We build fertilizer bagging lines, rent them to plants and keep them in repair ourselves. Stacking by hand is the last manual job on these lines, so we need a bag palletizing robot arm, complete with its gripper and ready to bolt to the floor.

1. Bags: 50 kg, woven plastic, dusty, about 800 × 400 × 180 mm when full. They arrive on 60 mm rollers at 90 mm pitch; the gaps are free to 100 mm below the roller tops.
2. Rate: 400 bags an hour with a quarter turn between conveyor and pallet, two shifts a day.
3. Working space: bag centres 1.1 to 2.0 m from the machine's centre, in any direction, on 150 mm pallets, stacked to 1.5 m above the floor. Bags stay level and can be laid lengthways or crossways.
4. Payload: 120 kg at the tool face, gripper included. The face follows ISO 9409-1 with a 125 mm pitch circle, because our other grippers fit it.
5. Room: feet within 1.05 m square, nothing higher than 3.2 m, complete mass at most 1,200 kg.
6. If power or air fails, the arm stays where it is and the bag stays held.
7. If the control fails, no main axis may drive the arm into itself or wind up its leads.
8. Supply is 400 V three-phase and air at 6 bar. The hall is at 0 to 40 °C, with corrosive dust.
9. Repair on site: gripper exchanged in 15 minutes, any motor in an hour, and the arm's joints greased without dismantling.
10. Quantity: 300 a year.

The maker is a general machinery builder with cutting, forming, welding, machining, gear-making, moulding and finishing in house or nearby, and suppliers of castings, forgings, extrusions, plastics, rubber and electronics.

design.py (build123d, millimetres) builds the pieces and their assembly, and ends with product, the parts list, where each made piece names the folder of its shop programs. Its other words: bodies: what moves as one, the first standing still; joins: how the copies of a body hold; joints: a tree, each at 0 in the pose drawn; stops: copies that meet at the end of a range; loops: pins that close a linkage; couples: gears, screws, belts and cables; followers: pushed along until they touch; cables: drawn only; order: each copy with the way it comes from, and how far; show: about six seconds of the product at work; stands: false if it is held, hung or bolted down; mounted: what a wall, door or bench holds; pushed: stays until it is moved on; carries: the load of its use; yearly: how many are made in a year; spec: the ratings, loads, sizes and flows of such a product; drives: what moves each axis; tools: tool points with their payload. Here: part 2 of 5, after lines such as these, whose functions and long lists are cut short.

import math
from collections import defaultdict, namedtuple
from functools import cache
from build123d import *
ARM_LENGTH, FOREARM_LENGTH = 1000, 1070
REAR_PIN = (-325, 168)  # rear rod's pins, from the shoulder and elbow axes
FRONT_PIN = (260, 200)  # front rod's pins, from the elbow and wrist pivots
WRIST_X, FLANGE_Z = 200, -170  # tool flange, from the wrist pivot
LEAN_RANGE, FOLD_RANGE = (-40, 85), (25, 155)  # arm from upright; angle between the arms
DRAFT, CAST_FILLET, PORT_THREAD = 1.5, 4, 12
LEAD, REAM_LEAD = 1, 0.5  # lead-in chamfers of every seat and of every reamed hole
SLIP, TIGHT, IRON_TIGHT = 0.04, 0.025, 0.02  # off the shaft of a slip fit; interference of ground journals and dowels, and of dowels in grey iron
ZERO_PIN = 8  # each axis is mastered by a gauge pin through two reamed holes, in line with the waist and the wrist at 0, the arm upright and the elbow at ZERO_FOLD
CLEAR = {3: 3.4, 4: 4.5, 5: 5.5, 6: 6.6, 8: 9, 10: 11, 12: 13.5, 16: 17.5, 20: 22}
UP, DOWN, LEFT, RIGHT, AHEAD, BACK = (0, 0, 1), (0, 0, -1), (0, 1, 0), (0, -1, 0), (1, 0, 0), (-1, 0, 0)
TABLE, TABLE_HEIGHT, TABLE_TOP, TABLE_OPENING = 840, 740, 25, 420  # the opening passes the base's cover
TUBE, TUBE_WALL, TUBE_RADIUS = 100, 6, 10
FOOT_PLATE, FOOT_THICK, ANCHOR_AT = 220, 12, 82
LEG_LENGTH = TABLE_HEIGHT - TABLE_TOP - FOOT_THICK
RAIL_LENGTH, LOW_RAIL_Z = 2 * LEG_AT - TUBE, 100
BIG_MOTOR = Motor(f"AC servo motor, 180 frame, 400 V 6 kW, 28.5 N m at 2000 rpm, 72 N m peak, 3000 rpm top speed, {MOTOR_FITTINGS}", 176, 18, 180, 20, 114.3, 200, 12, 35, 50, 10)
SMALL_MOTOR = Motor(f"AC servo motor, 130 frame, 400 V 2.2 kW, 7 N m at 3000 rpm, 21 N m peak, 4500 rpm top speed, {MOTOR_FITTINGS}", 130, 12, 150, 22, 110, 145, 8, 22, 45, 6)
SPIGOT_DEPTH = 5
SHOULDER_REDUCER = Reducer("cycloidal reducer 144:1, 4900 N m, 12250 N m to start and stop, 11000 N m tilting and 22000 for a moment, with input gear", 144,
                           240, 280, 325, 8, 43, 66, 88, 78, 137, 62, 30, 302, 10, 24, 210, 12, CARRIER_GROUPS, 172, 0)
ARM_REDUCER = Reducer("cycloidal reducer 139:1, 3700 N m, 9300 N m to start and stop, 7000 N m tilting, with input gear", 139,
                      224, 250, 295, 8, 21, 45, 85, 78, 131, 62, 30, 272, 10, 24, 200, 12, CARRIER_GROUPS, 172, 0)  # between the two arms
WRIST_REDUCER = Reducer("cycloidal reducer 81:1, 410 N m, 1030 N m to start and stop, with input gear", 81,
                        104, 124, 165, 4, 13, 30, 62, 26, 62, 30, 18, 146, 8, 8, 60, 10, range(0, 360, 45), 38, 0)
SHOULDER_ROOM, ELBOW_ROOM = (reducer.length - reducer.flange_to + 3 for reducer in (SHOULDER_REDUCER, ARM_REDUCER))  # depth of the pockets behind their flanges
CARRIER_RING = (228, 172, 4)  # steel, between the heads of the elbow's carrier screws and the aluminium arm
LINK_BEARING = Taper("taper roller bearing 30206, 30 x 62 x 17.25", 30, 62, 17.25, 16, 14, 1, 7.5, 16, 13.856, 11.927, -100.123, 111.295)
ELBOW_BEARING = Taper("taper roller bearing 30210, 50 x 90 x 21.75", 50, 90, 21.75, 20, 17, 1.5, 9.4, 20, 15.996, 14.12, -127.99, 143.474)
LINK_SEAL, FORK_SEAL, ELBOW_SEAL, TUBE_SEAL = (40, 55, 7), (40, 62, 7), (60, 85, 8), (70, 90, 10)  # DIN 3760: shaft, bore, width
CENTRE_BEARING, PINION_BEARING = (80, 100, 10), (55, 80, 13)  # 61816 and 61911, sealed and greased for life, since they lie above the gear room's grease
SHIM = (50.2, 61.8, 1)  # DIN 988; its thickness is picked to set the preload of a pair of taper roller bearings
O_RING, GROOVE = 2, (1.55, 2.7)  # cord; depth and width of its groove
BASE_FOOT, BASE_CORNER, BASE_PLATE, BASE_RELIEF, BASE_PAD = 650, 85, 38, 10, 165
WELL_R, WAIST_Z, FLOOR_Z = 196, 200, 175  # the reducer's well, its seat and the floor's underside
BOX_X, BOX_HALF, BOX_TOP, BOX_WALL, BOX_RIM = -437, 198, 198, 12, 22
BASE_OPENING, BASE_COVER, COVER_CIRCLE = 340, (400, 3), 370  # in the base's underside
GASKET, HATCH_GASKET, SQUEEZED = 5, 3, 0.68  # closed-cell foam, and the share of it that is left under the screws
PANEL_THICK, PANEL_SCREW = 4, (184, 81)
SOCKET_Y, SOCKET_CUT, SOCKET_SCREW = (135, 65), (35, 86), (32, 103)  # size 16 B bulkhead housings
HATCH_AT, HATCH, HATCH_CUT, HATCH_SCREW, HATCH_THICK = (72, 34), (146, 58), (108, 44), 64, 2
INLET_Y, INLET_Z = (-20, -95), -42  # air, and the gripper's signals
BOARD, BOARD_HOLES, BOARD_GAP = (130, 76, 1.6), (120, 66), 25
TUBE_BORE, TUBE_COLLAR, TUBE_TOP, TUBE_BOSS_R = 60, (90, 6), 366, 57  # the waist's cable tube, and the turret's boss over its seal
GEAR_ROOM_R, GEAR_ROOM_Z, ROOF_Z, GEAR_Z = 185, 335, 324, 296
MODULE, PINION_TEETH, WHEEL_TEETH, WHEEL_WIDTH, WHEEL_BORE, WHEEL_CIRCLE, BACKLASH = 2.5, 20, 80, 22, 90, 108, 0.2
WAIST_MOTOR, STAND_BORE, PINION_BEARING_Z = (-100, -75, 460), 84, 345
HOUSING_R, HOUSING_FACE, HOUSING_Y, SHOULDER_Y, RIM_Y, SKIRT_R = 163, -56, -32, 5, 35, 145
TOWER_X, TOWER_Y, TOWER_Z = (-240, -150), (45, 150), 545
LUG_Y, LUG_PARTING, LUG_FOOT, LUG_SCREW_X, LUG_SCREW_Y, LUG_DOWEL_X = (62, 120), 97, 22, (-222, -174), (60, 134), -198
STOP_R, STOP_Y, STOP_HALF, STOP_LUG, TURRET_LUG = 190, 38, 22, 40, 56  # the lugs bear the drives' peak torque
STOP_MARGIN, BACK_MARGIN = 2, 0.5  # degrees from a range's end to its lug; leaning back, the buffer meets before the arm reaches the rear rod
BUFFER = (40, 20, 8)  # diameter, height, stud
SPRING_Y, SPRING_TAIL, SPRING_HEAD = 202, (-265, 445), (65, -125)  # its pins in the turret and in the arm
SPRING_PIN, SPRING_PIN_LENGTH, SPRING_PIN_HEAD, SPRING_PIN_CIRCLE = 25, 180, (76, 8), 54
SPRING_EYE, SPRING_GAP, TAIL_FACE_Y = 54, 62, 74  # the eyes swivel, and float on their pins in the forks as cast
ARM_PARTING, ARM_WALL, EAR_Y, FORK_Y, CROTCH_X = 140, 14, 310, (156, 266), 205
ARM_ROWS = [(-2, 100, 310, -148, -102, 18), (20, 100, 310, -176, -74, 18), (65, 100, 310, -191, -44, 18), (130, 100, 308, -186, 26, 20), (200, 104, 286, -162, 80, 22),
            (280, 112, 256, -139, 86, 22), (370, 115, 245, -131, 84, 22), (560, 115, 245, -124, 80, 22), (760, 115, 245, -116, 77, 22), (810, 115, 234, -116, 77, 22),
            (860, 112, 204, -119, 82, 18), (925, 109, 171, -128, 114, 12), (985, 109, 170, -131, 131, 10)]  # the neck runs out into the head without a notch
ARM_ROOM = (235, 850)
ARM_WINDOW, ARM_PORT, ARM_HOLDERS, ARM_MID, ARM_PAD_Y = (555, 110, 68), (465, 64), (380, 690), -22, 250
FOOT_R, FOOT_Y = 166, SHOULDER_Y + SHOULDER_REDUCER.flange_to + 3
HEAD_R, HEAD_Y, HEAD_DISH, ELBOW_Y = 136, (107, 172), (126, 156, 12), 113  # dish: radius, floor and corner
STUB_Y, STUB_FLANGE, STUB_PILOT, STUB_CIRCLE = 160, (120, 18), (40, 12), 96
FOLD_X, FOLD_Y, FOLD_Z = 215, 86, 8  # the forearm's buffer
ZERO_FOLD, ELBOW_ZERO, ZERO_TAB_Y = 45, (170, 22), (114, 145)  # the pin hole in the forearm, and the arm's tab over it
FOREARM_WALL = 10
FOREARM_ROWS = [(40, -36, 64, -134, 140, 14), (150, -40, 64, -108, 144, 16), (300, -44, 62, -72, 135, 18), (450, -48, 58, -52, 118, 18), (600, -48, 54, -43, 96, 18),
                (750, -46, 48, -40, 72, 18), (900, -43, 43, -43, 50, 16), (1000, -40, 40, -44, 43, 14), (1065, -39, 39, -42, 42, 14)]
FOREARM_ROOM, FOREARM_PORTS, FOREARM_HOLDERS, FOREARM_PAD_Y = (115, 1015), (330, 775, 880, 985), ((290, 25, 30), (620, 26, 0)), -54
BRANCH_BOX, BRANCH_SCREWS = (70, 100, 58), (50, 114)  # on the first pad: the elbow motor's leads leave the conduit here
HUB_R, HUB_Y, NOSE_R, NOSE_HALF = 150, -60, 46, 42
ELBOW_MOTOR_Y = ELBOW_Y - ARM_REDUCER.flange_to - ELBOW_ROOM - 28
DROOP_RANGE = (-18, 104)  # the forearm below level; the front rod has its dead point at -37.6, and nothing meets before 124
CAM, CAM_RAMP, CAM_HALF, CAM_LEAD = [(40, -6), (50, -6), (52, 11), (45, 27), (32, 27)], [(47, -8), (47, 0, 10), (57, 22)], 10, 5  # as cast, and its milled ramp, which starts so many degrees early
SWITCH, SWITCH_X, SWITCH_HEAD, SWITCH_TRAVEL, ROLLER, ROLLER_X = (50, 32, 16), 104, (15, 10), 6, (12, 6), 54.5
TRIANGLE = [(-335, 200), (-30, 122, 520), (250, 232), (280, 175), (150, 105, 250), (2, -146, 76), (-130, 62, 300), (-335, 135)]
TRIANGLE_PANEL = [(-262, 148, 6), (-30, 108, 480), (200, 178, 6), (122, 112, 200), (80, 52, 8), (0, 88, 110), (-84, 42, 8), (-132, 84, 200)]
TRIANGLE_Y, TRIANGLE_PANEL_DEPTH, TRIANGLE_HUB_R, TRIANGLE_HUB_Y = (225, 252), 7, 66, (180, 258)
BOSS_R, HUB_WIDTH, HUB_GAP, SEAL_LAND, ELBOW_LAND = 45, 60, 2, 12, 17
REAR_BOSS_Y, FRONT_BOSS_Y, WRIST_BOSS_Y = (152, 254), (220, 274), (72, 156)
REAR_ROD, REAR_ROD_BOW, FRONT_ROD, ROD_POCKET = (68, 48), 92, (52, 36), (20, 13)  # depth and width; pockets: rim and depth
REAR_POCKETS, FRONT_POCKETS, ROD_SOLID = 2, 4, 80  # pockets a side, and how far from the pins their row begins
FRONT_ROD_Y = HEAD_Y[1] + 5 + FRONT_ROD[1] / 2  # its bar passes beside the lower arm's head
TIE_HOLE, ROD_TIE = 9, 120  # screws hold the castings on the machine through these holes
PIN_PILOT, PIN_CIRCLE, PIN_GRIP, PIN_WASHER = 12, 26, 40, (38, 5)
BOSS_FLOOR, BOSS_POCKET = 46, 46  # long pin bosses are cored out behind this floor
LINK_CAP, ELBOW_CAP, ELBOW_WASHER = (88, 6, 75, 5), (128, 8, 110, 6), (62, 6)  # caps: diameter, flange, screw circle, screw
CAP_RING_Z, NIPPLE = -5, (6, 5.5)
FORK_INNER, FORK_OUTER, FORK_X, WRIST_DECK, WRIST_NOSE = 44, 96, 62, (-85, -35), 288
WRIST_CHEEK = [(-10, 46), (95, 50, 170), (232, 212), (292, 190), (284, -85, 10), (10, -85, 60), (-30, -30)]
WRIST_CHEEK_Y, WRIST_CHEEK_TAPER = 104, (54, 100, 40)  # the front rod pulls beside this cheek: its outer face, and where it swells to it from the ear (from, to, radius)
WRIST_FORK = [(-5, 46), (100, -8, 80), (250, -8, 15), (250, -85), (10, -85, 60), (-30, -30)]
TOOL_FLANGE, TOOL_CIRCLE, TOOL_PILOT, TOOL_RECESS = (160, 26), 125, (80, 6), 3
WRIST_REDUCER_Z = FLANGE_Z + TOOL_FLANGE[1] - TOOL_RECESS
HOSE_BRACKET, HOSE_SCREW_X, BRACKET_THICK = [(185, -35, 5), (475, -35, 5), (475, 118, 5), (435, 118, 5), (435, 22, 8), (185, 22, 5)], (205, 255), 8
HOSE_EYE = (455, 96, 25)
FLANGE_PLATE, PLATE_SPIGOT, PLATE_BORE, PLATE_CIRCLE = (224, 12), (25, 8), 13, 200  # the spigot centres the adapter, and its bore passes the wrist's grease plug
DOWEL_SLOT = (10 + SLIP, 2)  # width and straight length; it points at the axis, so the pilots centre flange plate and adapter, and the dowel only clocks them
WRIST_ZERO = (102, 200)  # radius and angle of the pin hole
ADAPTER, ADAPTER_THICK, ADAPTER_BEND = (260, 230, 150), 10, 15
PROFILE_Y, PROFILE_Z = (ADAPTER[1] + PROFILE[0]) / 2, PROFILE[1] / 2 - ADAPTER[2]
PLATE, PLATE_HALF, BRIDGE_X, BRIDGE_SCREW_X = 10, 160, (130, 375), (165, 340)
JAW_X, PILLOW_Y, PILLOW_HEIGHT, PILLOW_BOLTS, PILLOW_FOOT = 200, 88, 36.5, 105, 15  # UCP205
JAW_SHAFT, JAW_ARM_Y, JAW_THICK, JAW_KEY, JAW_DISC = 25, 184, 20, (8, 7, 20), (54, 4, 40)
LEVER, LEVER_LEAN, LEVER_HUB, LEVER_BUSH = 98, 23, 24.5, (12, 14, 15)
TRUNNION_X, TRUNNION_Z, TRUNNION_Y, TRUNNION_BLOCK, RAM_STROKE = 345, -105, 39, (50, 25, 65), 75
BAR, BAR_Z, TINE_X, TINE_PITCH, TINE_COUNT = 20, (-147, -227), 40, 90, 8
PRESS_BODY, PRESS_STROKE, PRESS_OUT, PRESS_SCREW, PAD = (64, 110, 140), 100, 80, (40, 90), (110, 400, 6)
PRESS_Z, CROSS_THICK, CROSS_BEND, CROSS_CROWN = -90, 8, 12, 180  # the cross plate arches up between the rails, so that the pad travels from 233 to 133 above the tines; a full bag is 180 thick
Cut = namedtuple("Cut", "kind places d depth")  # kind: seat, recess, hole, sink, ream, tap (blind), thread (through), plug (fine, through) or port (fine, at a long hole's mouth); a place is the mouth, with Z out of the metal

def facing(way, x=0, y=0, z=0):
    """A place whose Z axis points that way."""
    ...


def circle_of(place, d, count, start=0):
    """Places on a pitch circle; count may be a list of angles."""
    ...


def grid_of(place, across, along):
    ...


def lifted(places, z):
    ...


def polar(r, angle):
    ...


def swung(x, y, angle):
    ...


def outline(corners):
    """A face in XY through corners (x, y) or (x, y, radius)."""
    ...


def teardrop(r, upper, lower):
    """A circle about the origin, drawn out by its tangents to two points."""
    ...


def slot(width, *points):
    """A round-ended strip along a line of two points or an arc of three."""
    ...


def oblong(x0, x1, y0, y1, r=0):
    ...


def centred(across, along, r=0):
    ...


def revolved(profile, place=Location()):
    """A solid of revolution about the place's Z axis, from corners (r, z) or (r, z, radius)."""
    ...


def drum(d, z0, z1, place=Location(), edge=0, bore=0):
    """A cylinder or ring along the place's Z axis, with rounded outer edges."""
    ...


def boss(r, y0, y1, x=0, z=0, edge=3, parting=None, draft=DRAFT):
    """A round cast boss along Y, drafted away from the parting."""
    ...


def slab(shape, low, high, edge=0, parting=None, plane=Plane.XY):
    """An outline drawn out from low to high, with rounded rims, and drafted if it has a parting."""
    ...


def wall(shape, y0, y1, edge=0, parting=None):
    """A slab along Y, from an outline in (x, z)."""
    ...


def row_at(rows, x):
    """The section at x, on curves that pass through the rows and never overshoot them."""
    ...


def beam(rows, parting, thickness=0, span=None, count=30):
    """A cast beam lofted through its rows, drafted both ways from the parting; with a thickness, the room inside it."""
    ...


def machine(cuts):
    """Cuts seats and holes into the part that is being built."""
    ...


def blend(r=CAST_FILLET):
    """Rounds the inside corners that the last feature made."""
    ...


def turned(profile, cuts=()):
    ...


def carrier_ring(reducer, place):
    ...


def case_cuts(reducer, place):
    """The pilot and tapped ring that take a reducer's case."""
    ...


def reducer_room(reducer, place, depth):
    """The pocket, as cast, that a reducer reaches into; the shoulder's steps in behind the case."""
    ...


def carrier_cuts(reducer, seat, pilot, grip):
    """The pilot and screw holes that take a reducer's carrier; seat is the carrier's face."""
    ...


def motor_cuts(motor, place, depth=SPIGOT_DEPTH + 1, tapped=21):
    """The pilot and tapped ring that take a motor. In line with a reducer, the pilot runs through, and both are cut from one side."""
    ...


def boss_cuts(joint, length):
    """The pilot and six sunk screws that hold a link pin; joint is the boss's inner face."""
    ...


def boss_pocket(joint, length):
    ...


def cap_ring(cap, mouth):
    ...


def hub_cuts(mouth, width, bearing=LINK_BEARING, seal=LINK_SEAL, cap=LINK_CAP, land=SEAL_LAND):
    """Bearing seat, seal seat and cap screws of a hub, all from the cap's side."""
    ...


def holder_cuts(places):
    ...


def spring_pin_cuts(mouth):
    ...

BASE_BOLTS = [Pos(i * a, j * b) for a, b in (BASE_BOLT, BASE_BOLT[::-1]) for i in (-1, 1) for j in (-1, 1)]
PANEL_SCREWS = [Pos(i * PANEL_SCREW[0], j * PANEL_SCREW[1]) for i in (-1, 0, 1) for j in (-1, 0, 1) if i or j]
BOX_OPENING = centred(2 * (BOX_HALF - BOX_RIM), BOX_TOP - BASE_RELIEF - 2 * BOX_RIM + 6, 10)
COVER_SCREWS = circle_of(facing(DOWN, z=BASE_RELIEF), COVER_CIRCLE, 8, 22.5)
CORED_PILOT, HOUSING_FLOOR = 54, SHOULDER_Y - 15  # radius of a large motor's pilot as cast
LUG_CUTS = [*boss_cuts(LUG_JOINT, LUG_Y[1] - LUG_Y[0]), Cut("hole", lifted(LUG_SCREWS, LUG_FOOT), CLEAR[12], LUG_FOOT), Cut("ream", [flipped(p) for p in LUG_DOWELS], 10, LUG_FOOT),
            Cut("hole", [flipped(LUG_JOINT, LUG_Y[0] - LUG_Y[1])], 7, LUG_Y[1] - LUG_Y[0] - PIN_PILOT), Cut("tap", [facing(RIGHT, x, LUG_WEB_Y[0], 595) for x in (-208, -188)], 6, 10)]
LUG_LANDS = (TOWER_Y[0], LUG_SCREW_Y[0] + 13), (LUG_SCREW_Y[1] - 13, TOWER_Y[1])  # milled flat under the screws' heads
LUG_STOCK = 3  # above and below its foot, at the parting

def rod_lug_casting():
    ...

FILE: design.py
def make_rod_lug():
    with BuildPart() as part:
        add(rod_lug_casting())
        split(bisect_by=Plane.XY.offset(TOWER_Z))
        for land in LUG_LANDS:
            add(slab(oblong(*TOWER_X, *land), TOWER_Z + LUG_FOOT, TOWER_Z + LUG_FOOT + LUG_STOCK), mode=Mode.SUBTRACT)
        machine(LUG_CUTS)
    return part.part


# ================================================================ lower arm
ELBOW = Pos(ARM_LENGTH, 0, 0)
FOOT_SEAT = facing(RIGHT, y=SHOULDER_Y + SHOULDER_REDUCER.flange_to)
ELBOW_SEAT, STUB_SEAT = ELBOW * facing(RIGHT, y=ELBOW_Y), ELBOW * facing(LEFT, y=STUB_Y)
HEAD_PIN = facing(LEFT, SPRING_HEAD[0], EAR_Y + 2, SPRING_HEAD[1])
ARM_HOLDER_PLACES = [facing(LEFT, x, ARM_PAD_Y, ARM_MID) for x in ARM_HOLDERS]
ARM_PLUGS = [*(facing(LEFT, -45, FORK_Y[0], z) for z in (-72, 72)), ELBOW * facing(LEFT, -51, HEAD_DISH[1], -51)]  # the shoulder's grease outlet and vent, and the elbow's outlet
ARM_BUFFERS = [facing(way, STOP_R, STOP_Y, way[2] * STOP_HALF) for way in (UP, DOWN)]
RING_SEAT = ELBOW * facing(LEFT, y=HEAD_DISH[1])
ELBOW_ZERO_TAB = ELBOW * Rot(0, 180 - ZERO_FOLD, 0) * facing(LEFT, ELBOW_ZERO[0], ZERO_TAB_Y[1], ELBOW_ZERO[1])
STUB_BORE = STUB_Y - ELBOW_Y - 8  # the stub shaft's pilot runs through, and is bored in one set-up with the carrier's
ARM_CUTS = [*case_cuts(SHOULDER_REDUCER, FOOT_SEAT), *carrier_cuts(ARM_REDUCER, ELBOW_SEAT, ELBOW_Y - HEAD_Y[0], HEAD_DISH[1] - ELBOW_Y),
            Cut("seat", [STUB_SEAT], STUB_PILOT[0], STUB_BORE), Cut("tap", circle_of(STUB_SEAT, STUB_CIRCLE, 6), 10, 22),
            *spring_pin_cuts(HEAD_PIN), *holder_cuts(ARM_HOLDER_PLACES), Cut("tap", ARM_BUFFERS, BUFFER[2], 16), Cut("plug", ARM_PLUGS, 10, 36),
            Cut("thread", [facing(LEFT, 755, row_at(ARM_ROWS, 755)[2], z) for z in (6, 42)], 10, ARM_WALL),
            Cut("ream", [facing(RIGHT, STOP_R, STOP_Y - 22)], ZERO_PIN, 12), Cut("ream", [ELBOW_ZERO_TAB], ZERO_PIN, ZERO_TAB_Y[1] - ZERO_TAB_Y[0])]


FOLD_BUFFER = facing(DOWN, FOLD_X, FOLD_Y, FOLD_Z)


@cache
def arm_outside():
    with BuildPart() as part:
        add(beam(ARM_ROWS, ARM_PARTING, count=40))
        with BuildPart():  # foot, which runs out into the beam
            add(wall(teardrop(FOOT_R, (310, 72), (310, -122)), FOOT_Y, FORK_Y[0] + 4, parting=ARM_PARTING))
            fillet(edges().group_by(Axis.Y)[-1], 16)
            add(revolved([(FOOT_R + 4, FOOT_Y - 9), (FOOT_R + 4, FOOT_Y - 1), (240, 102, 200), (340, 122), (340, FOOT_Y - 9)], facing(LEFT)), mode=Mode.SUBTRACT)
        add(boss(HEAD_R, *HEAD_Y, ARM_LENGTH, edge=4, parting=ARM_PARTING))
        blend()
        add(slab([(CROTCH_X - 90, FORK_Y[0] - 10), (CROTCH_X + 30, FORK_Y[0] - 10), (CROTCH_X + 30, FORK_Y[0] + 80)], 30, 82, 6))  # carries the fork's arch up to the beam's back
        add(boss(40, EAR_Y - 20, EAR_Y + 2, *SPRING_HEAD, edge=1))
        add(wall(oblong(STOP_R - 22, STOP_R + 40, -STOP_HALF, STOP_HALF, 4), STOP_Y - 22, 110, 3))
        add(wall(oblong(FOLD_X - 22, FOLD_X + 22, FOLD_Z - BUFFER[1] - STOP_LUG, FOLD_Z - BUFFER[1], 6), FOLD_Y - 14, 124, 3).moved(ELBOW * Rot(0, 180 - FOLD_RANGE[0] + STOP_MARGIN, 0)))
        blend()
        for place in ARM_HOLDER_PLACES:
            add(slab(centred(44, 90, 8), -12, 0, 2, -12).moved(place))
        x, _, z = ELBOW_ZERO_TAB.position
        add(wall(slot(26, (x, z), (x, z + 28)), *ZERO_TAB_Y, 2, ARM_PARTING))  # tab of the elbow's pin hole
        add(boss(SHOULDER_REDUCER.flange / 2, FOOT_SEAT.position.Y, FOOT_Y + 2, edge=1, parting=FOOT_Y + 2))  # the reducer's seat
        add(reducer_room(SHOULDER_REDUCER, FOOT_SEAT, SHOULDER_ROOM), mode=Mode.SUBTRACT)
        add(revolved([(STUB_FLANGE[0] / 2 + 2, STUB_Y + 70), (STUB_FLANGE[0] / 2 + 2, STUB_Y), (STUB_FLANGE[0] / 2 + 3, HEAD_DISH[1], 1), HEAD_DISH, (HEAD_DISH[0] + 12, STUB_Y + 70)],
                     ELBOW * facing(LEFT)), mode=Mode.SUBTRACT)
        add(drum(STUB_FLANGE[0] + 6, STUB_Y, STUB_Y + 40, ELBOW * facing(LEFT)), mode=Mode.SUBTRACT)
        add(revolved([(0, HEAD_Y[0] - 1), (84, HEAD_Y[0] - 1), (82, ELBOW_Y + 8, 3), (0, ELBOW_Y + 8)], ELBOW * facing(LEFT)), mode=Mode.SUBTRACT)
    return part.part


@cache
def arm_room():
    """The hollow of the beam with its windows, and the gap of the fork."""
    x, long, wide = ARM_WINDOW
    with BuildPart() as part:
        add(beam(ARM_ROWS, ARM_PARTING, ARM_WALL, ARM_ROOM, 16))
        add(wall(slot(wide, (x - (long - wide) / 2, ARM_MID), (x + (long - wide) / 2, ARM_MID)), 70, 150))
        add(drum(ARM_PORT[1], 200, 290, facing(LEFT, ARM_PORT[0], 0, ARM_MID)))
        with BuildPart():
            add(slab([(-220, FORK_Y[0]), (CROTCH_X, FORK_Y[0], 55), (CROTCH_X, FORK_Y[1], 35), (-220, FORK_Y[1])], -240, 220))
            for y0, y1 in ((FORK_Y[0] - 1, SPRING_Y - SPRING_GAP / 2), (SPRING_Y + SPRING_GAP / 2, FORK_Y[1] + 1)):
                add(drum(62, y0, y1, facing(LEFT, SPRING_HEAD[0], 0, SPRING_HEAD[1])), mode=Mode.SUBTRACT)
        add(slab(oblong(190, 236, -75, 25, 12), CROTCH_X - 30, ARM_ROOM[0] + 10, plane=Plane.YZ))
        with BuildPart():  # it runs on into the middle of the foot
            add(slab([(90, 110), (180, 110, 60), (ARM_ROOM[0] + 30, 126), (ARM_ROOM[0] + 30, 152), (190, 130, 60), (90, 130)], -170, 120))
            add(wall([(ARM_ROOM[0] + 30, -112, 8), (ARM_ROOM[0] + 30, 52, 8), (100, 108), (100, -156, 12), (170, -146, 100)], FOOT_Y, FORK_Y[0]), mode=Mode.INTERSECT)
            add(drum(SHOULDER_REDUCER.case_circle, FOOT_Y, FORK_Y[0], facing(LEFT)), mode=Mode.SUBTRACT)
        add(wall([(112, -72, 6), (178, -72, 6), (178, 8, 6)], FORK_Y[1] - 2, EAR_Y + 20))
    return part.part


def make_lower_arm():
    with BuildPart() as part:
        add(arm_outside())
        add(arm_room(), mode=Mode.SUBTRACT)
        machine(ARM_CUTS)
    return part.part


# ================================================================ forearm
HUB_SEAT, ELBOW_MOTOR_FACE = facing(LEFT, y=ELBOW_Y - ARM_REDUCER.flange_to), facing(RIGHT, y=ELBOW_MOTOR_Y)
NOSE = facing(LEFT, FOREARM_LENGTH, NOSE_HALF)
BRANCH_PLACE, FOREARM_HOLDER = (facing(RIGHT, x, FOREARM_PAD_Y, z) * Rot(0, 0, -slope) for x, z, slope in FOREARM_HOLDERS)
FOREARM_PLUG = facing(RIGHT, -106, ELBOW_MOTOR_Y + 6)
FOREARM_TIE_HOLES = [facing(way, x, row_at(FOREARM_ROWS, x)[side], z) for way, side in ((RIGHT, 1), (LEFT, 2)) for x, z in ((195, 105), (195, -60), (960, 0))]
FOREARM_CUTS = [*case_cuts(ARM_REDUCER, HUB_SEAT), *motor_cuts(BIG_MOTOR, ELBOW_MOTOR_FACE, HUB_SEAT.position.Y - ELBOW_ROOM - ELBOW_MOTOR_Y, 18), Cut("seat", [NOSE], LINK_SEAL[0], 2 * NOSE_HALF),
                *holder_cuts([FOREARM_HOLDER]), Cut("tap", grid_of(BRANCH_PLACE, *BRANCH_SCREWS), 6, 10), Cut("tap", [FOLD_BUFFER], BUFFER[2], 16), Cut("plug", [FOREARM_PLUG], 10, 23), Cut("hole", lifted(FOREARM_TIE_HOLES, 1), TIE_HOLE, FOREARM_WALL + 3),
                Cut("thread", [facing(LEFT, x, row_at(FOREARM_ROWS, x)[2] + 0.2, -10) for x in (840, 885)], 10, FOREARM_WALL + 1),
                Cut("ream", [facing(LEFT, ELBOW_ZERO[0], FOLD_Y + 20, ELBOW_ZERO[1])], ZERO_PIN, 14)]


def on_nose(corners):
    """A cam's corners (outward, onward) at either end of the forearm's range, as (x, z)."""
    turned_to = [[(*swung(out, side * along, end - side * CAM_LEAD), *r) for out, along, *r in corners] for end, side in zip(DROOP_RANGE, (-1, 1))]
    return [[(FOREARM_LENGTH + x, *rest) for x, *rest in cam] for cam in turned_to]


@cache
def forearm_outside():
    with BuildPart() as part:
        add(beam(FOREARM_ROWS, 0))
        add(boss(HUB_R, HUB_Y, HUB_SEAT.position.Y, edge=3, parting=0))
        blend()
        add(boss(NOSE_R, -NOSE_HALF, NOSE_HALF, FOREARM_LENGTH, edge=2, parting=0))
        add([wall(cam, -CAM_HALF, CAM_HALF, parting=0) for cam in on_nose(CAM)])
        add(reducer_room(ARM_REDUCER, HUB_SEAT, ELBOW_ROOM), mode=Mode.SUBTRACT)
        add(revolved([(0, HUB_Y - 9), (136, HUB_Y - 9), (132, ELBOW_MOTOR_Y + 6, 5), (0, ELBOW_MOTOR_Y + 6)], facing(LEFT)), mode=Mode.SUBTRACT)
        add(slab(centred(BIG_MOTOR.square, BIG_MOTOR.square, 18), -10, 0).moved(ELBOW_MOTOR_FACE))
        add(drum(2 * CORED_PILOT, HUB_Y, HUB_SEAT.position.Y, facing(LEFT)), mode=Mode.SUBTRACT)
        add(wall(oblong(ELBOW_ZERO[0] - 12, FOLD_X + 30, FOLD_Z, FOLD_Z + 28, 4), 56, FOLD_Y + 20, 3))
        blend()
        add(slab([(56, FOLD_Z + 20), (FOLD_Y + 20, FOLD_Z + 20, 2), (56, FOLD_Z + 66)], FOLD_X - 6, FOLD_X + 6, plane=Plane.YZ))  # gusset of the buffer's lug
        for place, size in ((BRANCH_PLACE, (BRANCH_BOX[0] + 8, BRANCH_SCREWS[1] + 22)), (FOREARM_HOLDER, (44, 88))):
            add(slab(centred(*size, 8), -14, 0, 2, -14).moved(place))
    return part.part


@cache
def forearm_room():
    with BuildPart() as part:
        add(beam(FOREARM_ROWS, 0, FOREARM_WALL, FOREARM_ROOM, 20))
        add(drum(2 * HUB_R - 8, HUB_Y, HUB_SEAT.position.Y, facing(LEFT)), mode=Mode.SUBTRACT)
        for x in FOREARM_PORTS:  # openings in the underside
            add(drum(40, row_at(FOREARM_ROWS, x)[3] - 40, 0, Pos(x, 0)))
    return part.part


def make_forearm():
    with BuildPart() as part:
        add(forearm_outside())
        add(forearm_room(), mode=Mode.SUBTRACT)
        add([wall(ramp, -CAM_HALF, CAM_HALF) for ramp in on_nose([*CAM_RAMP, (CAM_RAMP[-1][0], CAM_RAMP[0][1])])], mode=Mode.SUBTRACT)
        machine(FOREARM_CUTS)
    return part.part


# ================================================================ levelling linkage
TRIANGLE_PARTING = 238
TRIANGLE_JOINTS = [facing(RIGHT, x, y[0], z) for (x, z), y in ((REAR_PIN, REAR_BOSS_Y), (FRONT_PIN, FRONT_BOSS_Y))]
TRIANGLE_MOUTH, TRIANGLE_WIDTH = facing(LEFT, y=TRIANGLE_HUB_Y[1]), TRIANGLE_HUB_Y[1] - TRIANGLE_HUB_Y[0]
MAST, MAST_FOOT, MAST_BEND, MAST_RADIUS = (76, 80, 36), 15, 45, 10  # conduit bracket: width, upright, slanted part
MAST_AT, MAST_SCREWS = (168, 150), [Pos(-14, 0), Pos(14, 14)]
MAST_PLACE = facing(LEFT, MAST_AT[0], TRIANGLE_Y[1], MAST_AT[1]) * Rot(0, 0, 180)
TRIANGLE_TIES = [facing(LEFT, x, TRIANGLE_Y[1] - TRIANGLE_PANEL_DEPTH, z) for x, z in ((-190, 124), (118, 132))]  # reamed; fitted screws locate and hold it in both set-ups
TRIANGLE_CUTS = [*hub_cuts(TRIANGLE_MOUTH, TRIANGLE_WIDTH, ELBOW_BEARING, ELBOW_SEAL, ELBOW_CAP, ELBOW_LAND), *boss_cuts(TRIANGLE_JOINTS[0], BOSS_FLOOR),
                 *boss_cuts(TRIANGLE_JOINTS[1], FRONT_BOSS_Y[1] - FRONT_BOSS_Y[0]), Cut("thread", [MAST_PLACE * p for p in MAST_SCREWS], 6, TRIANGLE_Y[1] - TRIANGLE_Y[0]),
                 Cut("ream", TRIANGLE_TIES, 8, TRIANGLE_Y[1] - TRIANGLE_Y[0] - 2 * TRIANGLE_PANEL_DEPTH)]


@cache
def triangle_casting():
    with BuildPart() as part:
        add(wall(TRIANGLE, *TRIANGLE_Y, 4, TRIANGLE_PARTING))
        add(boss(TRIANGLE_HUB_R, *TRIANGLE_HUB_Y, edge=1, parting=TRIANGLE_PARTING, draft=3))
        blend()
        add(boss(BOSS_R, *REAR_BOSS_Y, *REAR_PIN, parting=TRIANGLE_PARTING, draft=2.5))
        blend()
        add(boss(BOSS_R, *FRONT_BOSS_Y, *FRONT_PIN, edge=1, parting=TRIANGLE_PARTING, draft=2.5))
        blend(3)
        add(boss_pocket(TRIANGLE_JOINTS[0], REAR_BOSS_Y[1] - REAR_BOSS_Y[0]), mode=Mode.SUBTRACT)
        for y in TRIANGLE_Y:
            add(wall(TRIANGLE_PANEL, y - TRIANGLE_PANEL_DEPTH, y + TRIANGLE_PANEL_DEPTH, 3), mode=Mode.SUBTRACT)
            add(wall(slot(20, polar(98, 62), polar(98, 92), polar(98, 122)), *sorted((y, TRIANGLE_PARTING)), parting=y), mode=Mode.SUBTRACT)
        for screw in MAST_SCREWS:
            x, _, z = (MAST_PLACE * screw).position
            add(boss(9, *TRIANGLE_Y, x, z, 1, TRIANGLE_PARTING, 3))
    return part.part


def make_triangle():
    with BuildPart() as part:
        add(triangle_casting())
        machine(TRIANGLE_CUTS)
    return part.part


REAR_HUB_Y = (LUG_Y[1] + HUB_GAP + HUB_WIDTH / 2, REAR_BOSS_Y[0] - HUB_GAP - HUB_WIDTH / 2)
FRONT_HUB_Y = (FRONT_BOSS_Y[0] - HUB_GAP - HUB_WIDTH / 2,) * 2
REAR_MOUTHS = [facing(LEFT, 0, REAR_HUB_Y[0] + HUB_WIDTH / 2), facing(RIGHT, ARM_LENGTH, REAR_HUB_Y[1] - HUB_WIDTH / 2)]
FRONT_MOUTHS = [facing(RIGHT, 0, FRONT_HUB_Y[0] - HUB_WIDTH / 2), facing(LEFT, FOREARM_LENGTH, FRONT_HUB_Y[1] + HUB_WIDTH / 2)]


def rod_line(length, bow, *stations):
    """Points on a rod's middle line, which is an arc if the rod is bowed."""
    radius = (length ** 2 / 4 + bow ** 2) / (2 * bow) if bow else 0
    return [(x, bow - radius + math.sqrt(radius ** 2 - (x - length / 2) ** 2) if bow else 0) for x in stations]


def rod_cuts(length, bow, mouths, ends):
    ties = [facing(LEFT, x, ends[0] + (ends[1] - ends[0]) * x / length + ROD_POCKET[1], z) for x, z in rod_line(length, bow, ROD_TIE, length - ROD_TIE)]
    return [*(cut for mouth in mouths for cut in hub_cuts(mouth, HUB_WIDTH)), Cut("hole", ties, TIE_HOLE, 2 * ROD_POCKET[1])]


REAR_ROD_CUTS, FRONT_ROD_CUTS = rod_cuts(ARM_LENGTH, REAR_ROD_BOW, REAR_MOUTHS, REAR_HUB_Y), rod_cuts(FOREARM_LENGTH, 0, FRONT_MOUTHS, (FRONT_ROD_Y,) * 2)


def rod_casting(length, section, bow, hubs, ends, pockets):
    """A bar of I section between two hubs; hubs and ends are the Y of their middles and of the bar's."""
    def line(x0, x1):
        return rod_line(length, bow, *((x0, (x0 + x1) / 2, x1) if bow else (x0, x1)))

    (deep, wide), middle, pitch = section, sum(ends) / 2, (length - 2 * ROD_SOLID) / pockets
    with BuildPart() as bar:
        add(wall(slot(deep, *line(0, length)), -wide / 2, wide / 2, 6, 0))
        for k in range(pockets):
            shape = slot(deep - ROD_POCKET[0] - 4, *line(ROD_SOLID + k * pitch + 32, ROD_SOLID + (k + 1) * pitch - 32))
            for side in (-1, 1):
                add(wall(shape, *sorted((side * (wide / 2 - ROD_POCKET[1]), side * wide / 2)), 5, side * wide / 2), mode=Mode.SUBTRACT)
    with BuildPart() as part:
        add(bar.part.moved(Pos(0, ends[0]) * Rot(0, 0, math.degrees(math.atan2(ends[1] - ends[0], length)))))
        for x, y in zip((0, length), hubs):
            add(boss(BOSS_R + 1, y - HUB_WIDTH / 2, y + HUB_WIDTH / 2, x, edge=1, parting=middle))
            blend()
    return part.part


@cache
def rear_rod_casting():
    return rod_casting(ARM_LENGTH, REAR_ROD, REAR_ROD_BOW, REAR_HUB_Y, REAR_HUB_Y, REAR_POCKETS)


@cache
def front_rod_casting():
    return rod_casting(FOREARM_LENGTH, FRONT_ROD, 0, FRONT_HUB_Y, (FRONT_ROD_Y,) * 2, FRONT_POCKETS)


def make_rear_rod():
    with BuildPart() as part:
        add(rear_rod_casting())
        machine(REAR_ROD_CUTS)
    return part.part


def make_front_rod():
    with BuildPart() as part:
        add(front_rod_casting())
        machine(FRONT_ROD_CUTS)
    return part.part


# ================================================================ wrist housing
WRIST_JOINT = facing(LEFT, FRONT_PIN[0], WRIST_BOSS_Y[1], FRONT_PIN[1])
FORK_MOUTHS = [facing(way, y=way[1] * FORK_OUTER) for way in (LEFT, RIGHT)]
WRIST_SEAT, WRIST_MOTOR_FACE = facing(DOWN, WRIST_X, 0, WRIST_REDUCER_Z + WRIST_REDUCER.flange_to), Pos(WRIST_X, 0, WRIST_DECK[1])
WRIST_SIDE, WRIST_PAD = FORK_OUTER - 2, (SMALL_MOTOR.square, 120)
HOSE_SCREWS = [facing(LEFT, x, WRIST_CHEEK_Y, -6) for x in HOSE_SCREW_X]

WRIST_HOLDER = facing(RIGHT, 150, -WRIST_SIDE, -46)
WRIST_PLUGS = [facing(AHEAD, WRIST_NOSE, 0, sum(WRIST_DECK) / 2), facing(LEFT, WRIST_X, WRIST_CHEEK_Y, sum(WRIST_DECK) / 2)]  # grease inlet and vent; the outlet is in the tool flange
WRIST_PARTING = WRIST_BOSS_Y[0] + 2  # one core forms what lies between the cheeks
SWITCH_PLACE, SWITCH_SCREWS = Pos(SWITCH_X, 0, -SWITCH[2] / 2), [Pos(-8, y) for y in (-10, 10)]
WRIST_ZERO_HOLE = Pos(*polar(*WRIST_ZERO))
FORK_BORE = Cut("seat", FORK_MOUTHS, LINK_BEARING.outer, FORK_OUTER - FORK_INNER)
WRIST_CUTS = [*case_cuts(WRIST_REDUCER, WRIST_SEAT), *motor_cuts(SMALL_MOTOR, WRIST_MOTOR_FACE, WRIST_DECK[1] - WRIST_REDUCER_Z - WRIST_REDUCER.case - 2),
              FORK_BORE, Cut("tap", [p for mouth in FORK_MOUTHS for p in cap_ring(LINK_CAP, mouth)], LINK_CAP[3], 14), *boss_cuts(WRIST_JOINT, BOSS_FLOOR),
              Cut("thread", HOSE_SCREWS, 8, WRIST_CHEEK_Y - WRIST_PARTING), *holder_cuts([WRIST_HOLDER]), Cut("plug", WRIST_PLUGS, 10, 50), Cut("tap", [SWITCH_PLACE * p for p in SWITCH_SCREWS], 4, 11),
              Cut("ream", [Pos(WRIST_X, 0, WRIST_DECK[1] - 2.7) * WRIST_ZERO_HOLE], ZERO_PIN, WRIST_DECK[1] - WRIST_DECK[0])]


def wrist_cheek():
    (start, end, r), far = WRIST_CHEEK_TAPER, 2 * WRIST_NOSE
    with BuildPart() as part:
        add(wall(WRIST_CHEEK, WRIST_PARTING, WRIST_BOSS_Y[1], parting=WRIST_PARTING))
        add(slab([(-far, WRIST_SIDE), (start, WRIST_SIDE, r), (end, WRIST_CHEEK_Y, r), (far, WRIST_CHEEK_Y), (far, far), (-far, far)], -far, far), mode=Mode.SUBTRACT)
        fillet(edges(Select.NEW), 5)
    return part.part


@cache
def wrist_casting():
    low, high = WRIST_DECK
    with BuildPart() as part:
        add(wall(oblong(FORK_X, WRIST_NOSE, low + 1, high - 2, 4), 8 - WRIST_SIDE, WRIST_SIDE - 8, parting=0))
        add(slab([(0, -WRIST_SIDE + 8), (WRIST_NOSE + 1, -WRIST_SIDE + 8, 60), (WRIST_NOSE + 1, WRIST_SIDE), (0, WRIST_SIDE)], low, high), mode=Mode.INTERSECT)
        add(slab(centred(*WRIST_PAD, 8), -8, 0).moved(WRIST_MOTOR_FACE))
        add(drum(WRIST_REDUCER.flange + 3, WRIST_SEAT.position.Z, low + 10, Pos(WRIST_X, 0)))
        add(slab(oblong(SWITCH_X - SWITCH[0] / 2, SWITCH_X + 8, -SWITCH[1] / 2 - 2, SWITCH[1] / 2 + 2, 4), high - 8, SWITCH_PLACE.position.Z, 1, high - 8))  # stand of the overtravel switch
        add(wrist_cheek())
        add(wall(WRIST_FORK, -WRIST_SIDE, -WRIST_PARTING, 5, -WRIST_PARTING))
        blend(2)
        add(wall([(112, 14, 4), (176, 14, 4), (176, 58, 4)], WRIST_BOSS_Y[0], WRIST_CHEEK_Y + 2, parting=WRIST_CHEEK_Y + 2), mode=Mode.SUBTRACT)
        for side in (-1, 1):
            add(boss(BOSS_R + 3, *sorted((side * FORK_INNER, side * FORK_OUTER)), edge=1, parting=side * WRIST_PARTING))
            add(wall(oblong(20, FORK_X + 20, low + 6, high + 12, 6), *sorted((side * (FORK_INNER + 2), side * WRIST_PARTING)), 3, side * WRIST_PARTING))
        add(boss(BOSS_R + 1, *WRIST_BOSS_Y, *FRONT_PIN, edge=1, parting=WRIST_PARTING))
        fillet(edges(Select.NEW).filter_by_position(Axis.Y, WRIST_PARTING + 1, WRIST_CHEEK_Y + 1), 2 * CAST_FILLET)
        add(boss_pocket(WRIST_JOINT, WRIST_BOSS_Y[1] - WRIST_BOSS_Y[0]), mode=Mode.SUBTRACT)
        add(drum(SMALL_MOTOR.spigot - 6, low - 10, high, Pos(WRIST_X, 0)), mode=Mode.SUBTRACT)
    return part.part


def make_wrist_housing():
    with BuildPart() as part:
        add(wrist_casting())
        machine(WRIST_CUTS)
    return part.part


# ================================================================ turned pieces; profiles are (radius, z)
def cone_front(bearing):
    """From the shoulder of a hub's seat to the near face of the bearing's inner ring."""
    return bearing.width - bearing.cone


def stepped(*steps, start=0):
    """The outside of a shaft from (diameter, end) steps, with each free edge chamfered."""
    out, before = [], 0
    for (d, end), (after, _) in zip(steps, [*steps[1:], (0, 0)]):
        r, edge = d / 2, min(LEAD, (end - start) / 4)
        out += [(r - edge, start), (r, start + edge)] if d > before else [(r, start)]
        out += [(r, end - edge), (r - edge, end)] if d > after else [(r, end)]
        start, before = end, d
    return out


def necked(outside, floor, start, end):
    """The outside of a shaft with a square groove of this diameter."""
    before, after = [p for p in outside if p[1] < start], [p for p in outside if p[1] > end]
    return [*before, (before[-1][0], start), (floor / 2, start), (floor / 2, end), (after[0][0], end), *after]


def solid_bar(outside):
    return [(0, outside[0][1]), *outside, (0, outside[-1][1])]


PIN_SHOULDER = HUB_GAP + SEAL_LAND + cone_front(LINK_BEARING)
PIN_END = PIN_SHOULDER + 2 * LINK_BEARING.cone - 0.5  # the washer clamps the inner rings
LINK_PIN = stepped((LINK_SEAL[0] - SLIP, PIN_SHOULDER), (LINK_BEARING.bore + TIGHT, PIN_END), start=-PIN_PILOT)
LINK_PIN_CUTS = [Cut("tap", circle_of(facing(DOWN, z=-PIN_PILOT), PIN_CIRCLE, 6), 6, 14), Cut("tap", [Pos(0, 0, PIN_END)], 8, 18)]
# Both rods pull beside the triangle's bearings, so these stand back to back, with a pack of shims between their inner rings.
STUB_SHOULDER = TRIANGLE_HUB_Y[0] - STUB_Y + ELBOW_LAND + ELBOW_BEARING.cup - ELBOW_BEARING.width
STUB_END = STUB_SHOULDER + 2 * ELBOW_BEARING.width - 0.5
ELBOW_SHIMS = 2 * cone_front(ELBOW_BEARING)
ELBOW_SHAFT = stepped((STUB_PILOT[0] - SLIP, 0), STUB_FLANGE, (ELBOW_SEAL[0], STUB_SHOULDER), (ELBOW_BEARING.bore + TIGHT, STUB_END), start=-STUB_PILOT[1])
STUB_RING_Z = -STUB_PILOT[1] / 2  # an O-ring on the pilot keeps the elbow's grease in
STUB_GROOVE = (STUB_PILOT[0] - 2 * GROOVE[0], STUB_RING_Z - GROOVE[1] / 2, STUB_RING_Z + GROOVE[1] / 2)
STUB_SCREWS = circle_of(Pos(0, 0, STUB_FLANGE[1]), STUB_CIRCLE, 6)
ELBOW_SHAFT_CUTS = [Cut("hole", STUB_SCREWS, CLEAR[10], STUB_FLANGE[1]), Cut("sink", STUB_SCREWS, 18, 11), Cut("tap", [Pos(0, 0, STUB_END)], 12, 24)]
LINK_SPIGOT = HUB_WIDTH - SEAL_LAND - 2 * LINK_BEARING.width - SHIM[2]
ELBOW_SPIGOT = TRIANGLE_WIDTH - ELBOW_LAND - 2 * ELBOW_BEARING.cup
WRIST_SHOULDER = FORK_OUTER - LINK_SPIGOT - SHIM[2] - LINK_BEARING.width
WRIST_END = WRIST_SHOULDER + LINK_BEARING.cone
# The wrist shaft is shrunk into the forearm's nose (H7/u6): held by the thread in its end and chilled, it is pressed into the warmed bore up to its collar.
# The fit keeps 29 MPa or more when warm, of which the wrist's 1,200 N m of tilt take 16
WRIST_COLLAR, WRIST_SHRINK = (46, 3), 0.07
WRIST_SHAFT = [*stepped((LINK_BEARING.bore + TIGHT, -WRIST_SHOULDER), (FORK_SEAL[0] - SLIP, -NOSE_HALF), start=-WRIST_END)[:-1],  # a short taper leads the fit in
               *stepped((FORK_SEAL[0] + WRIST_SHRINK, NOSE_HALF), (WRIST_COLLAR[0], NOSE_HALF + WRIST_COLLAR[1]), (FORK_SEAL[0] - SLIP, WRIST_SHOULDER), (LINK_BEARING.bore + TIGHT, WRIST_END), start=-NOSE_HALF)[1:]]
WRIST_SHAFT_CUTS = [Cut("tap", [Pos(0, 0, WRIST_END)], 8, 18)]
SPRING_PIN_PROFILE = stepped((SPRING_PIN - SLIP, 0), SPRING_PIN_HEAD, start=-SPRING_PIN_LENGTH)
SPRING_PIN_CUTS = [Cut("hole", circle_of(Pos(0, 0, SPRING_PIN_HEAD[1]), SPRING_PIN_CIRCLE, 3), CLEAR[6], SPRING_PIN_HEAD[1])]
CABLE_TUBE = stepped((TUBE_COLLAR[0] + 0.09, 0), (TUBE_SEAL[0], TUBE_TOP - WAIST_Z), start=-TUBE_COLLAR[1])  # its collar is pressed in; the carrier's O-ring seals on it
FLANGE_PROFILE = stepped(TOOL_FLANGE)
FLANGE_SCREW_Z, FLANGE_FLOOR = TOOL_PILOT[1] + 10.5, TOOL_FLANGE[1] - TOOL_RECESS
TOOL_SCREWS, TOOL_DOWEL, FLANGE_PLUG = circle_of(facing(DOWN), TOOL_CIRCLE, 6, 30), facing(DOWN, TOOL_CIRCLE / 2), facing(DOWN, z=TOOL_PILOT[1])
FLANGE_CUTS = [Cut("sink", carrier_ring(WRIST_REDUCER, facing(DOWN, z=TOOL_PILOT[1])), 18, FLANGE_SCREW_Z - TOOL_PILOT[1]),
               Cut("hole", carrier_ring(WRIST_REDUCER, facing(DOWN, z=FLANGE_SCREW_Z)), CLEAR[10], FLANGE_FLOOR - FLANGE_SCREW_Z),
               Cut("tap", TOOL_SCREWS, 10, 16), Cut("ream", [TOOL_DOWEL], 10 - TIGHT, 12), Cut("plug", [FLANGE_PLUG], 10, FLANGE_FLOOR - TOOL_PILOT[1])]
FLANGE_PILOT = [(TOOL_PILOT[0] / 2 + LEAD, 0), (TOOL_PILOT[0] / 2, LEAD), (TOOL_PILOT[0] / 2, TOOL_PILOT[1])]
FLANGE_RECESS = [(WRIST_REDUCER.carrier / 2 + 0.5, TOOL_FLANGE[1]), (WRIST_REDUCER.carrier / 2, TOOL_FLANGE[1] - 0.5), (WRIST_REDUCER.carrier / 2, FLANGE_FLOOR)]  # its floor shuts the reducer's grease in
# The flange plate stays on the robot; the gripper comes off it whole, by four screws that lie beside the cross plate
PLATE_TOP, PLATE_SCREWS = Pos(0, 0, FLANGE_PLATE[1]), circle_of(facing(DOWN), PLATE_CIRCLE, (40, 140, 220, 320))
PLATE_PROFILE = stepped((PLATE_SPIGOT[0] - SLIP, 0), FLANGE_PLATE, (TOOL_PILOT[0] - SLIP, FLANGE_PLATE[1] + TOOL_PILOT[1] - 1), start=-PLATE_SPIGOT[1])
PLATE_CUTS = [Cut("hole", TOOL_SCREWS, CLEAR[10], FLANGE_PLATE[1]), Cut("thread", PLATE_SCREWS, 10, FLANGE_PLATE[1]),
              Cut("ream", [PLATE_TOP * WRIST_ZERO_HOLE], ZERO_PIN, FLANGE_PLATE[1])]
DOWEL_SLOT_FACE = slot(DOWEL_SLOT[0], *(((TOOL_CIRCLE + side * DOWEL_SLOT[1]) / 2, 0) for side in (-1, 1)))


def cut_dowel_slot(low, high):
    """Cuts the tool dowel's slot, with its lead-in, into the part that is being built."""
    add(slab(DOWEL_SLOT_FACE, low, high), mode=Mode.SUBTRACT)
    chamfer(edges(Select.LAST).group_by(Axis.Z)[-1], REAM_LEAD)


def cap_outside(cap, bearing, spigot):
    return stepped((bearing.outer - SLIP, 0), cap[:2], start=-spigot)


def cap_groove(bearing):
    return bearing.outer - 2 * GROOVE[0], CAP_RING_Z - GROOVE[1] / 2, CAP_RING_Z + GROOVE[1] / 2


def cap_inside(bearing, spigot):
    r = bearing.outer / 2 - 5
    mouth = [(r + 0.5, -spigot), (r, 0.5 - spigot)] if bearing is LINK_BEARING else [(r + 2.5, -spigot), (r + 2, 0.5 - spigot), (r + 2, 6 - spigot), (r, 8 - spigot)]  # the elbow's bears on the thin face of the outer ring
    return [*mouth, (r, 0), (0, 0)]


def cap_cuts(cap):
    return [Cut("hole", cap_ring(cap, Pos(0, 0, cap[1])), CLEAR[cap[3]], cap[1]), Cut("thread", [Pos(0, 0, cap[1])], NIPPLE[0], cap[1])]


def bearing_cap(cap, bearing, spigot):
    return turned([*necked(cap_outside(cap, bearing, spigot), *cap_groove(bearing)), (0, cap[1]), *cap_inside(bearing, spigot)[::-1]], cap_cuts(cap))


def make_link_pin():
    return turned(solid_bar(LINK_PIN), LINK_PIN_CUTS)


def make_elbow_shaft():
    return turned(solid_bar(necked(ELBOW_SHAFT, *STUB_GROOVE)), ELBOW_SHAFT_CUTS)


def make_wrist_shaft():
    return turned(solid_bar(WRIST_SHAFT), WRIST_SHAFT_CUTS)


def make_spring_pin():
    return turned(solid_bar(SPRING_PIN_PROFILE), SPRING_PIN_CUTS)


def make_link_cap():
    return bearing_cap(LINK_CAP, LINK_BEARING, LINK_SPIGOT)


def make_elbow_cap():
    return bearing_cap(ELBOW_CAP, ELBOW_BEARING, ELBOW_SPIGOT)


def make_cable_tube():
    top, bottom, r = CABLE_TUBE[-1][1], CABLE_TUBE[0][1], TUBE_BORE / 2
    return turned([*CABLE_TUBE, (r + LEAD, top), (r, top - LEAD), (r, bottom + LEAD), (r + LEAD, bottom)])


def make_tool_flange():
    return turned([*FLANGE_PROFILE, *FLANGE_RECESS, (0, FLANGE_FLOOR), (0, TOOL_PILOT[1]), *FLANGE_PILOT[::-1]], FLANGE_CUTS)


def make_flange_plate():
    with BuildPart() as part:
        revolve(Plane.XZ * outline([(PLATE_BORE / 2, PLATE_PROFILE[0][1]), *PLATE_PROFILE, (PLATE_BORE / 2, PLATE_PROFILE[-1][1])]), Axis.Z)
        cut_dowel_slot(0, FLANGE_PLATE[1])
        machine(PLATE_CUTS)
    return part.part


# ================================================================ waist gears
def gear_face(teeth):
    """Involute teeth of 20 degrees, with a gap on +X."""
    pitch, pressure = MODULE * teeth / 2, math.radians(20)
    base, tip, root = pitch * math.cos(pressure), pitch + MODULE, pitch - 1.25 * MODULE

    def half(r):
        at = math.acos(min(base / r, 1))
        return math.degrees((math.pi * MODULE - BACKLASH) / (4 * pitch) + math.tan(pressure) - pressure - math.tan(at) + at)

    low, rim = max(base, root), []
    radii = [low + (tip - low) * f for f in (0, 0.15, 0.4, 0.7, 1)]
    for k in range(teeth):
        a = 360 * (k + 0.5) / teeth
        rim += [Edge.make_spline([Vector(polar(r, a + side * half(r))) for r in radii]) for side in (-1, 1)]
        rim += [Edge.make_line(polar(root, a + side * half(low)), polar(low, a + side * half(low))) for side in (-1, 1) if low > root]
        rim += [Edge.make_three_point_arc(polar(tip, a - half(tip)), polar(tip, a), polar(tip, a + half(tip))),
                Edge.make_three_point_arc(polar(root, a + half(low)), polar(root, a + 180 / teeth), polar(root, a + 360 / teeth - half(low)))]
    return Face(Wire(rim))


WHEEL_CUTS = [Cut("hole", circle_of(Pos(0, 0, WHEEL_WIDTH), WHEEL_CIRCLE, 6), CLEAR[6], WHEEL_WIDTH)]
# The pinion runs in a ball bearing 45 above its mesh, held between a collar and a circlip; the neck lets the hob run out.
PINION_Z = GEAR_Z - 2
PINION_TOP, PINION_WIDTH, PINION_HUB, PINION_COLLAR = WAIST_MOTOR[2] - PINION_Z - SPIGOT_DEPTH - 1, WHEEL_WIDTH + 4, 54, (61, 3)
PINION_SEAT, PINION_SCREW_Z = PINION_TOP + SPIGOT_DEPTH + 1 - BIG_MOTOR.shaft_length, 82
JOURNAL, JOURNAL_Z = PINION_BEARING[0] + 0.01, PINION_BEARING_Z - PINION_Z  # k5, which leaves the bearing's C3 clearance open
CIRCLIP_Z = JOURNAL_Z + PINION_BEARING[2]
PINION_NECK, PINION_GROOVE = (42, PINION_WIDTH, JOURNAL_Z - PINION_COLLAR[1]), (52, CIRCLIP_Z, CIRCLIP_Z + 2.15)  # DIN 471 groove
PINION = [(PINION_COLLAR[0] / 2, PINION_NECK[2]), (PINION_COLLAR[0] / 2, JOURNAL_Z), *((JOURNAL / 2, z) for z in (JOURNAL_Z, CIRCLIP_Z + 7)),
          (PINION_HUB / 2, CIRCLIP_Z + 9), (PINION_HUB / 2, PINION_TOP - LEAD), (PINION_HUB / 2 - LEAD, PINION_TOP)]
PINION_BORE = [(7.5, 0), (7.5, PINION_SCREW_Z), (CLEAR[8] / 2, PINION_SCREW_Z), (CLEAR[8] / 2, PINION_SEAT), (BIG_MOTOR.shaft / 2, PINION_SEAT), (BIG_MOTOR.shaft / 2, PINION_TOP - LEAD), (BIG_MOTOR.shaft / 2 + LEAD, PINION_TOP)]
PINION_KEYWAY = (BIG_MOTOR.key, BIG_MOTOR.shaft / 2 + 3.3, 36)  # DIN 6885: width, reach, length


def make_waist_wheel():
    with BuildPart() as part:
        extrude(gear_face(WHEEL_TEETH), WHEEL_WIDTH, dir=UP)
        machine([Cut("seat", [facing(DOWN)], WHEEL_BORE, WHEEL_WIDTH), *WHEEL_CUTS])
    return part.part


def make_waist_pinion():
    wide, reach, long = PINION_KEYWAY
    with BuildPart() as part:
        extrude(gear_face(PINION_TEETH), PINION_WIDTH, dir=UP)
        add(drum(*PINION_NECK))
        add(revolved(solid_bar(necked(PINION, *PINION_GROOVE))))
        add(revolved([(0, 0), *PINION_BORE, (0, PINION_TOP)]), mode=Mode.SUBTRACT)
        add(slab(oblong(0, reach, -wide / 2, wide / 2), PINION_TOP - long, PINION_TOP), mode=Mode.SUBTRACT)
    return part.part


# ================================================================ pedestal and sheet pieces
def square_tube(length):
    with BuildPart() as part:
        with BuildSketch():
            RectangleRounded(TUBE, TUBE, TUBE_RADIUS)
            RectangleRounded(TUBE - 2 * TUBE_WALL, TUBE - 2 * TUBE_WALL, TUBE_RADIUS - TUBE_WALL, mode=Mode.SUBTRACT)
        extrude(amount=length)
    return part.part


def make_pedestal_leg():
    return square_tube(LEG_LENGTH)


def make_pedestal_rail():
    return square_tube(RAIL_LENGTH)


Flat = namedtuple("Flat", "corners thickness holes windows cuts", defaults=((), (), ()))
SOCKETS = [Pos(-y, 0) for y in SOCKET_Y]
HATCH_SCREWS = [Pos(HATCH_AT[0] + side * HATCH_SCREW, HATCH_AT[1]) for side in (-1, 1)]
BOARD_PLACE = Pos(HATCH_AT[0], HATCH_AT[1] - 1)
BOARD_SCREWS = grid_of(Pos(), *BOARD_HOLES)
INLETS = [Pos(-y, INLET_Z) for y in INLET_Y]
ADAPTER_SCREWS = [facing(way, x, -way[1] * (ADAPTER[1] / 2 - ADAPTER_THICK), PROFILE_Z + z) for way in (LEFT, RIGHT) for x in (-100, 100) for z in (-20, 20)]
BRIDGE_SCREWS = [Pos(x, side * PROFILE_Y) for x in BRIDGE_SCREW_X for side in (-1, 1)]
PILLOW_SCREWS = grid_of(Pos(JAW_X, 0), PILLOW_BOLTS, 2 * PILLOW_Y)
BLOCK_SCREWS = grid_of(Pos(TRUNNION_X, 0), 32, 2 * (TRUNNION_Y + 1) + TRUNNION_BLOCK[1])
CROSS_SCREWS, PRESS_SCREWS, VALVE_SCREWS, PAD_SCREWS = grid_of(Pos(), 80, 2 * PROFILE_Y), grid_of(Pos(), *PRESS_SCREW), [Pos(x, 0) for x in (-48, 48)], grid_of(Pos(), 36, 60)
ON_TOP = Pos(0, 0, JAW_THICK)
TABLE_PLATE = Flat(centred(TABLE, TABLE, 10), TABLE_TOP, [([Pos()], TABLE_OPENING)], cuts=[Cut("thread", lifted(BASE_BOLTS, TABLE_TOP), 20, TABLE_TOP)])
FOOT = Flat(centred(FOOT_PLATE, FOOT_PLATE, 10), FOOT_THICK, [(grid_of(Pos(), 2 * ANCHOR_AT, 2 * ANCHOR_AT), CLEAR[20]), ([Pos()], 20)])  # for M20 anchors
COVER_HOLES = [(circle_of(Pos(), COVER_CIRCLE, len(COVER_SCREWS), 180 / len(COVER_SCREWS)), CLEAR[6])]
COVER_FLAT, COVER_GASKET = Flat(*BASE_COVER, COVER_HOLES), Flat(BASE_COVER[0], GASKET, [*COVER_HOLES, ([Pos()], BASE_OPENING)])
CONNECTOR_PLATE = Flat(centred(2 * BOX_HALF - 2, BOX_TOP - BASE_RELIEF - 6, 5), PANEL_THICK,
                       [(PANEL_SCREWS, CLEAR[6]), (INLETS, 16.3), ([BOARD_PLACE * p for p in BOARD_SCREWS], CLEAR[3])],
                       [[(x + p.position.X, y + p.position.Y, r) for x, y, r in centred(*size, 3)] for p, size in [*((p, SOCKET_CUT) for p in SOCKETS), (Pos(*HATCH_AT), HATCH_CUT)]],
                       [Cut("thread", lifted([p for s in SOCKETS for p in grid_of(s, *SOCKET_SCREW)] + HATCH_SCREWS, PANEL_THICK), 4, PANEL_THICK)])
BATTERY_COVER = Flat(centred(*HATCH, 5), HATCH_THICK, [([Pos(side * HATCH_SCREW, 0) for side in (-1, 1)], CLEAR[4])])
PANEL_GASKET = Flat(CONNECTOR_PLATE.corners, GASKET, CONNECTOR_PLATE.holes[:1], [BOX_OPENING])
BATTERY_GASKET = Flat(BATTERY_COVER.corners, HATCH_GASKET, BATTERY_COVER.holes, [centred(*HATCH_CUT, 3)])
RING_FLAT = Flat(CARRIER_RING[0], CARRIER_RING[2], [(carrier_ring(ARM_REDUCER, Pos()), CLEAR[12]), ([Pos()], CARRIER_RING[1])])
LINK_WASHER_FLAT, ELBOW_WASHER_FLAT = Flat(*PIN_WASHER, [([Pos()], CLEAR[8])]), Flat(*ELBOW_WASHER, [([Pos()], CLEAR[12])])
HOSE_PLATE = Flat(HOSE_BRACKET, BRACKET_THICK, [([Pos(x, -6) for x in HOSE_SCREW_X], CLEAR[8]), ([Pos(*HOSE_EYE[:2])], HOSE_EYE[2])])
BRIDGE = Flat(oblong(*BRIDGE_X, -PLATE_HALF, PLATE_HALF, 8), PLATE, [(BRIDGE_SCREWS + BLOCK_SCREWS, CLEAR[8]), (PILLOW_SCREWS, CLEAR[10])], [oblong(150, 262, -26, 26, 8)])
CROSS_CUTS = [Cut("hole", [*lifted(CROSS_SCREWS, -ADAPTER[2] - PRESS_Z), *lifted(PRESS_SCREWS, CROSS_THICK)], CLEAR[8], CROSS_THICK), Cut("thread", lifted(VALVE_SCREWS, CROSS_THICK), 5, CROSS_THICK)]
PRESS_PAD = Flat(centred(*PAD[:2], 20), PAD[2], [(PAD_SCREWS, CLEAR[6])])
END_DISC = Flat(JAW_DISC[0], JAW_DISC[1], [(circle_of(Pos(), JAW_DISC[2], 6), CLEAR[5]), ([Pos()], CLEAR[8])])
# The jaw arm and the lever lie with X up, toward their keyways, and Y outward.
JAW_ARM = Flat([(z, x, r) for x, z, r in [(-42, 42, 41), (35, 42, 45), (80, -35, 80), (80, -250, 12), (TINE_X + BAR / 2, -250, 3), (TINE_X + BAR / 2, -48, 35), (-42, -42, 41)]], JAW_THICK,
               cuts=[Cut("ream", [ON_TOP], JAW_SHAFT, JAW_THICK), Cut("thread", circle_of(ON_TOP, JAW_DISC[2], 6, 30), 5, JAW_THICK),
                     Cut("hole", [facing(LEFT, z, 80, JAW_THICK / 2) for z in BAR_Z], CLEAR[8], 80 - TINE_X - BAR / 2)])
LEVER_TIP = polar(LEVER, LEVER_LEAN)
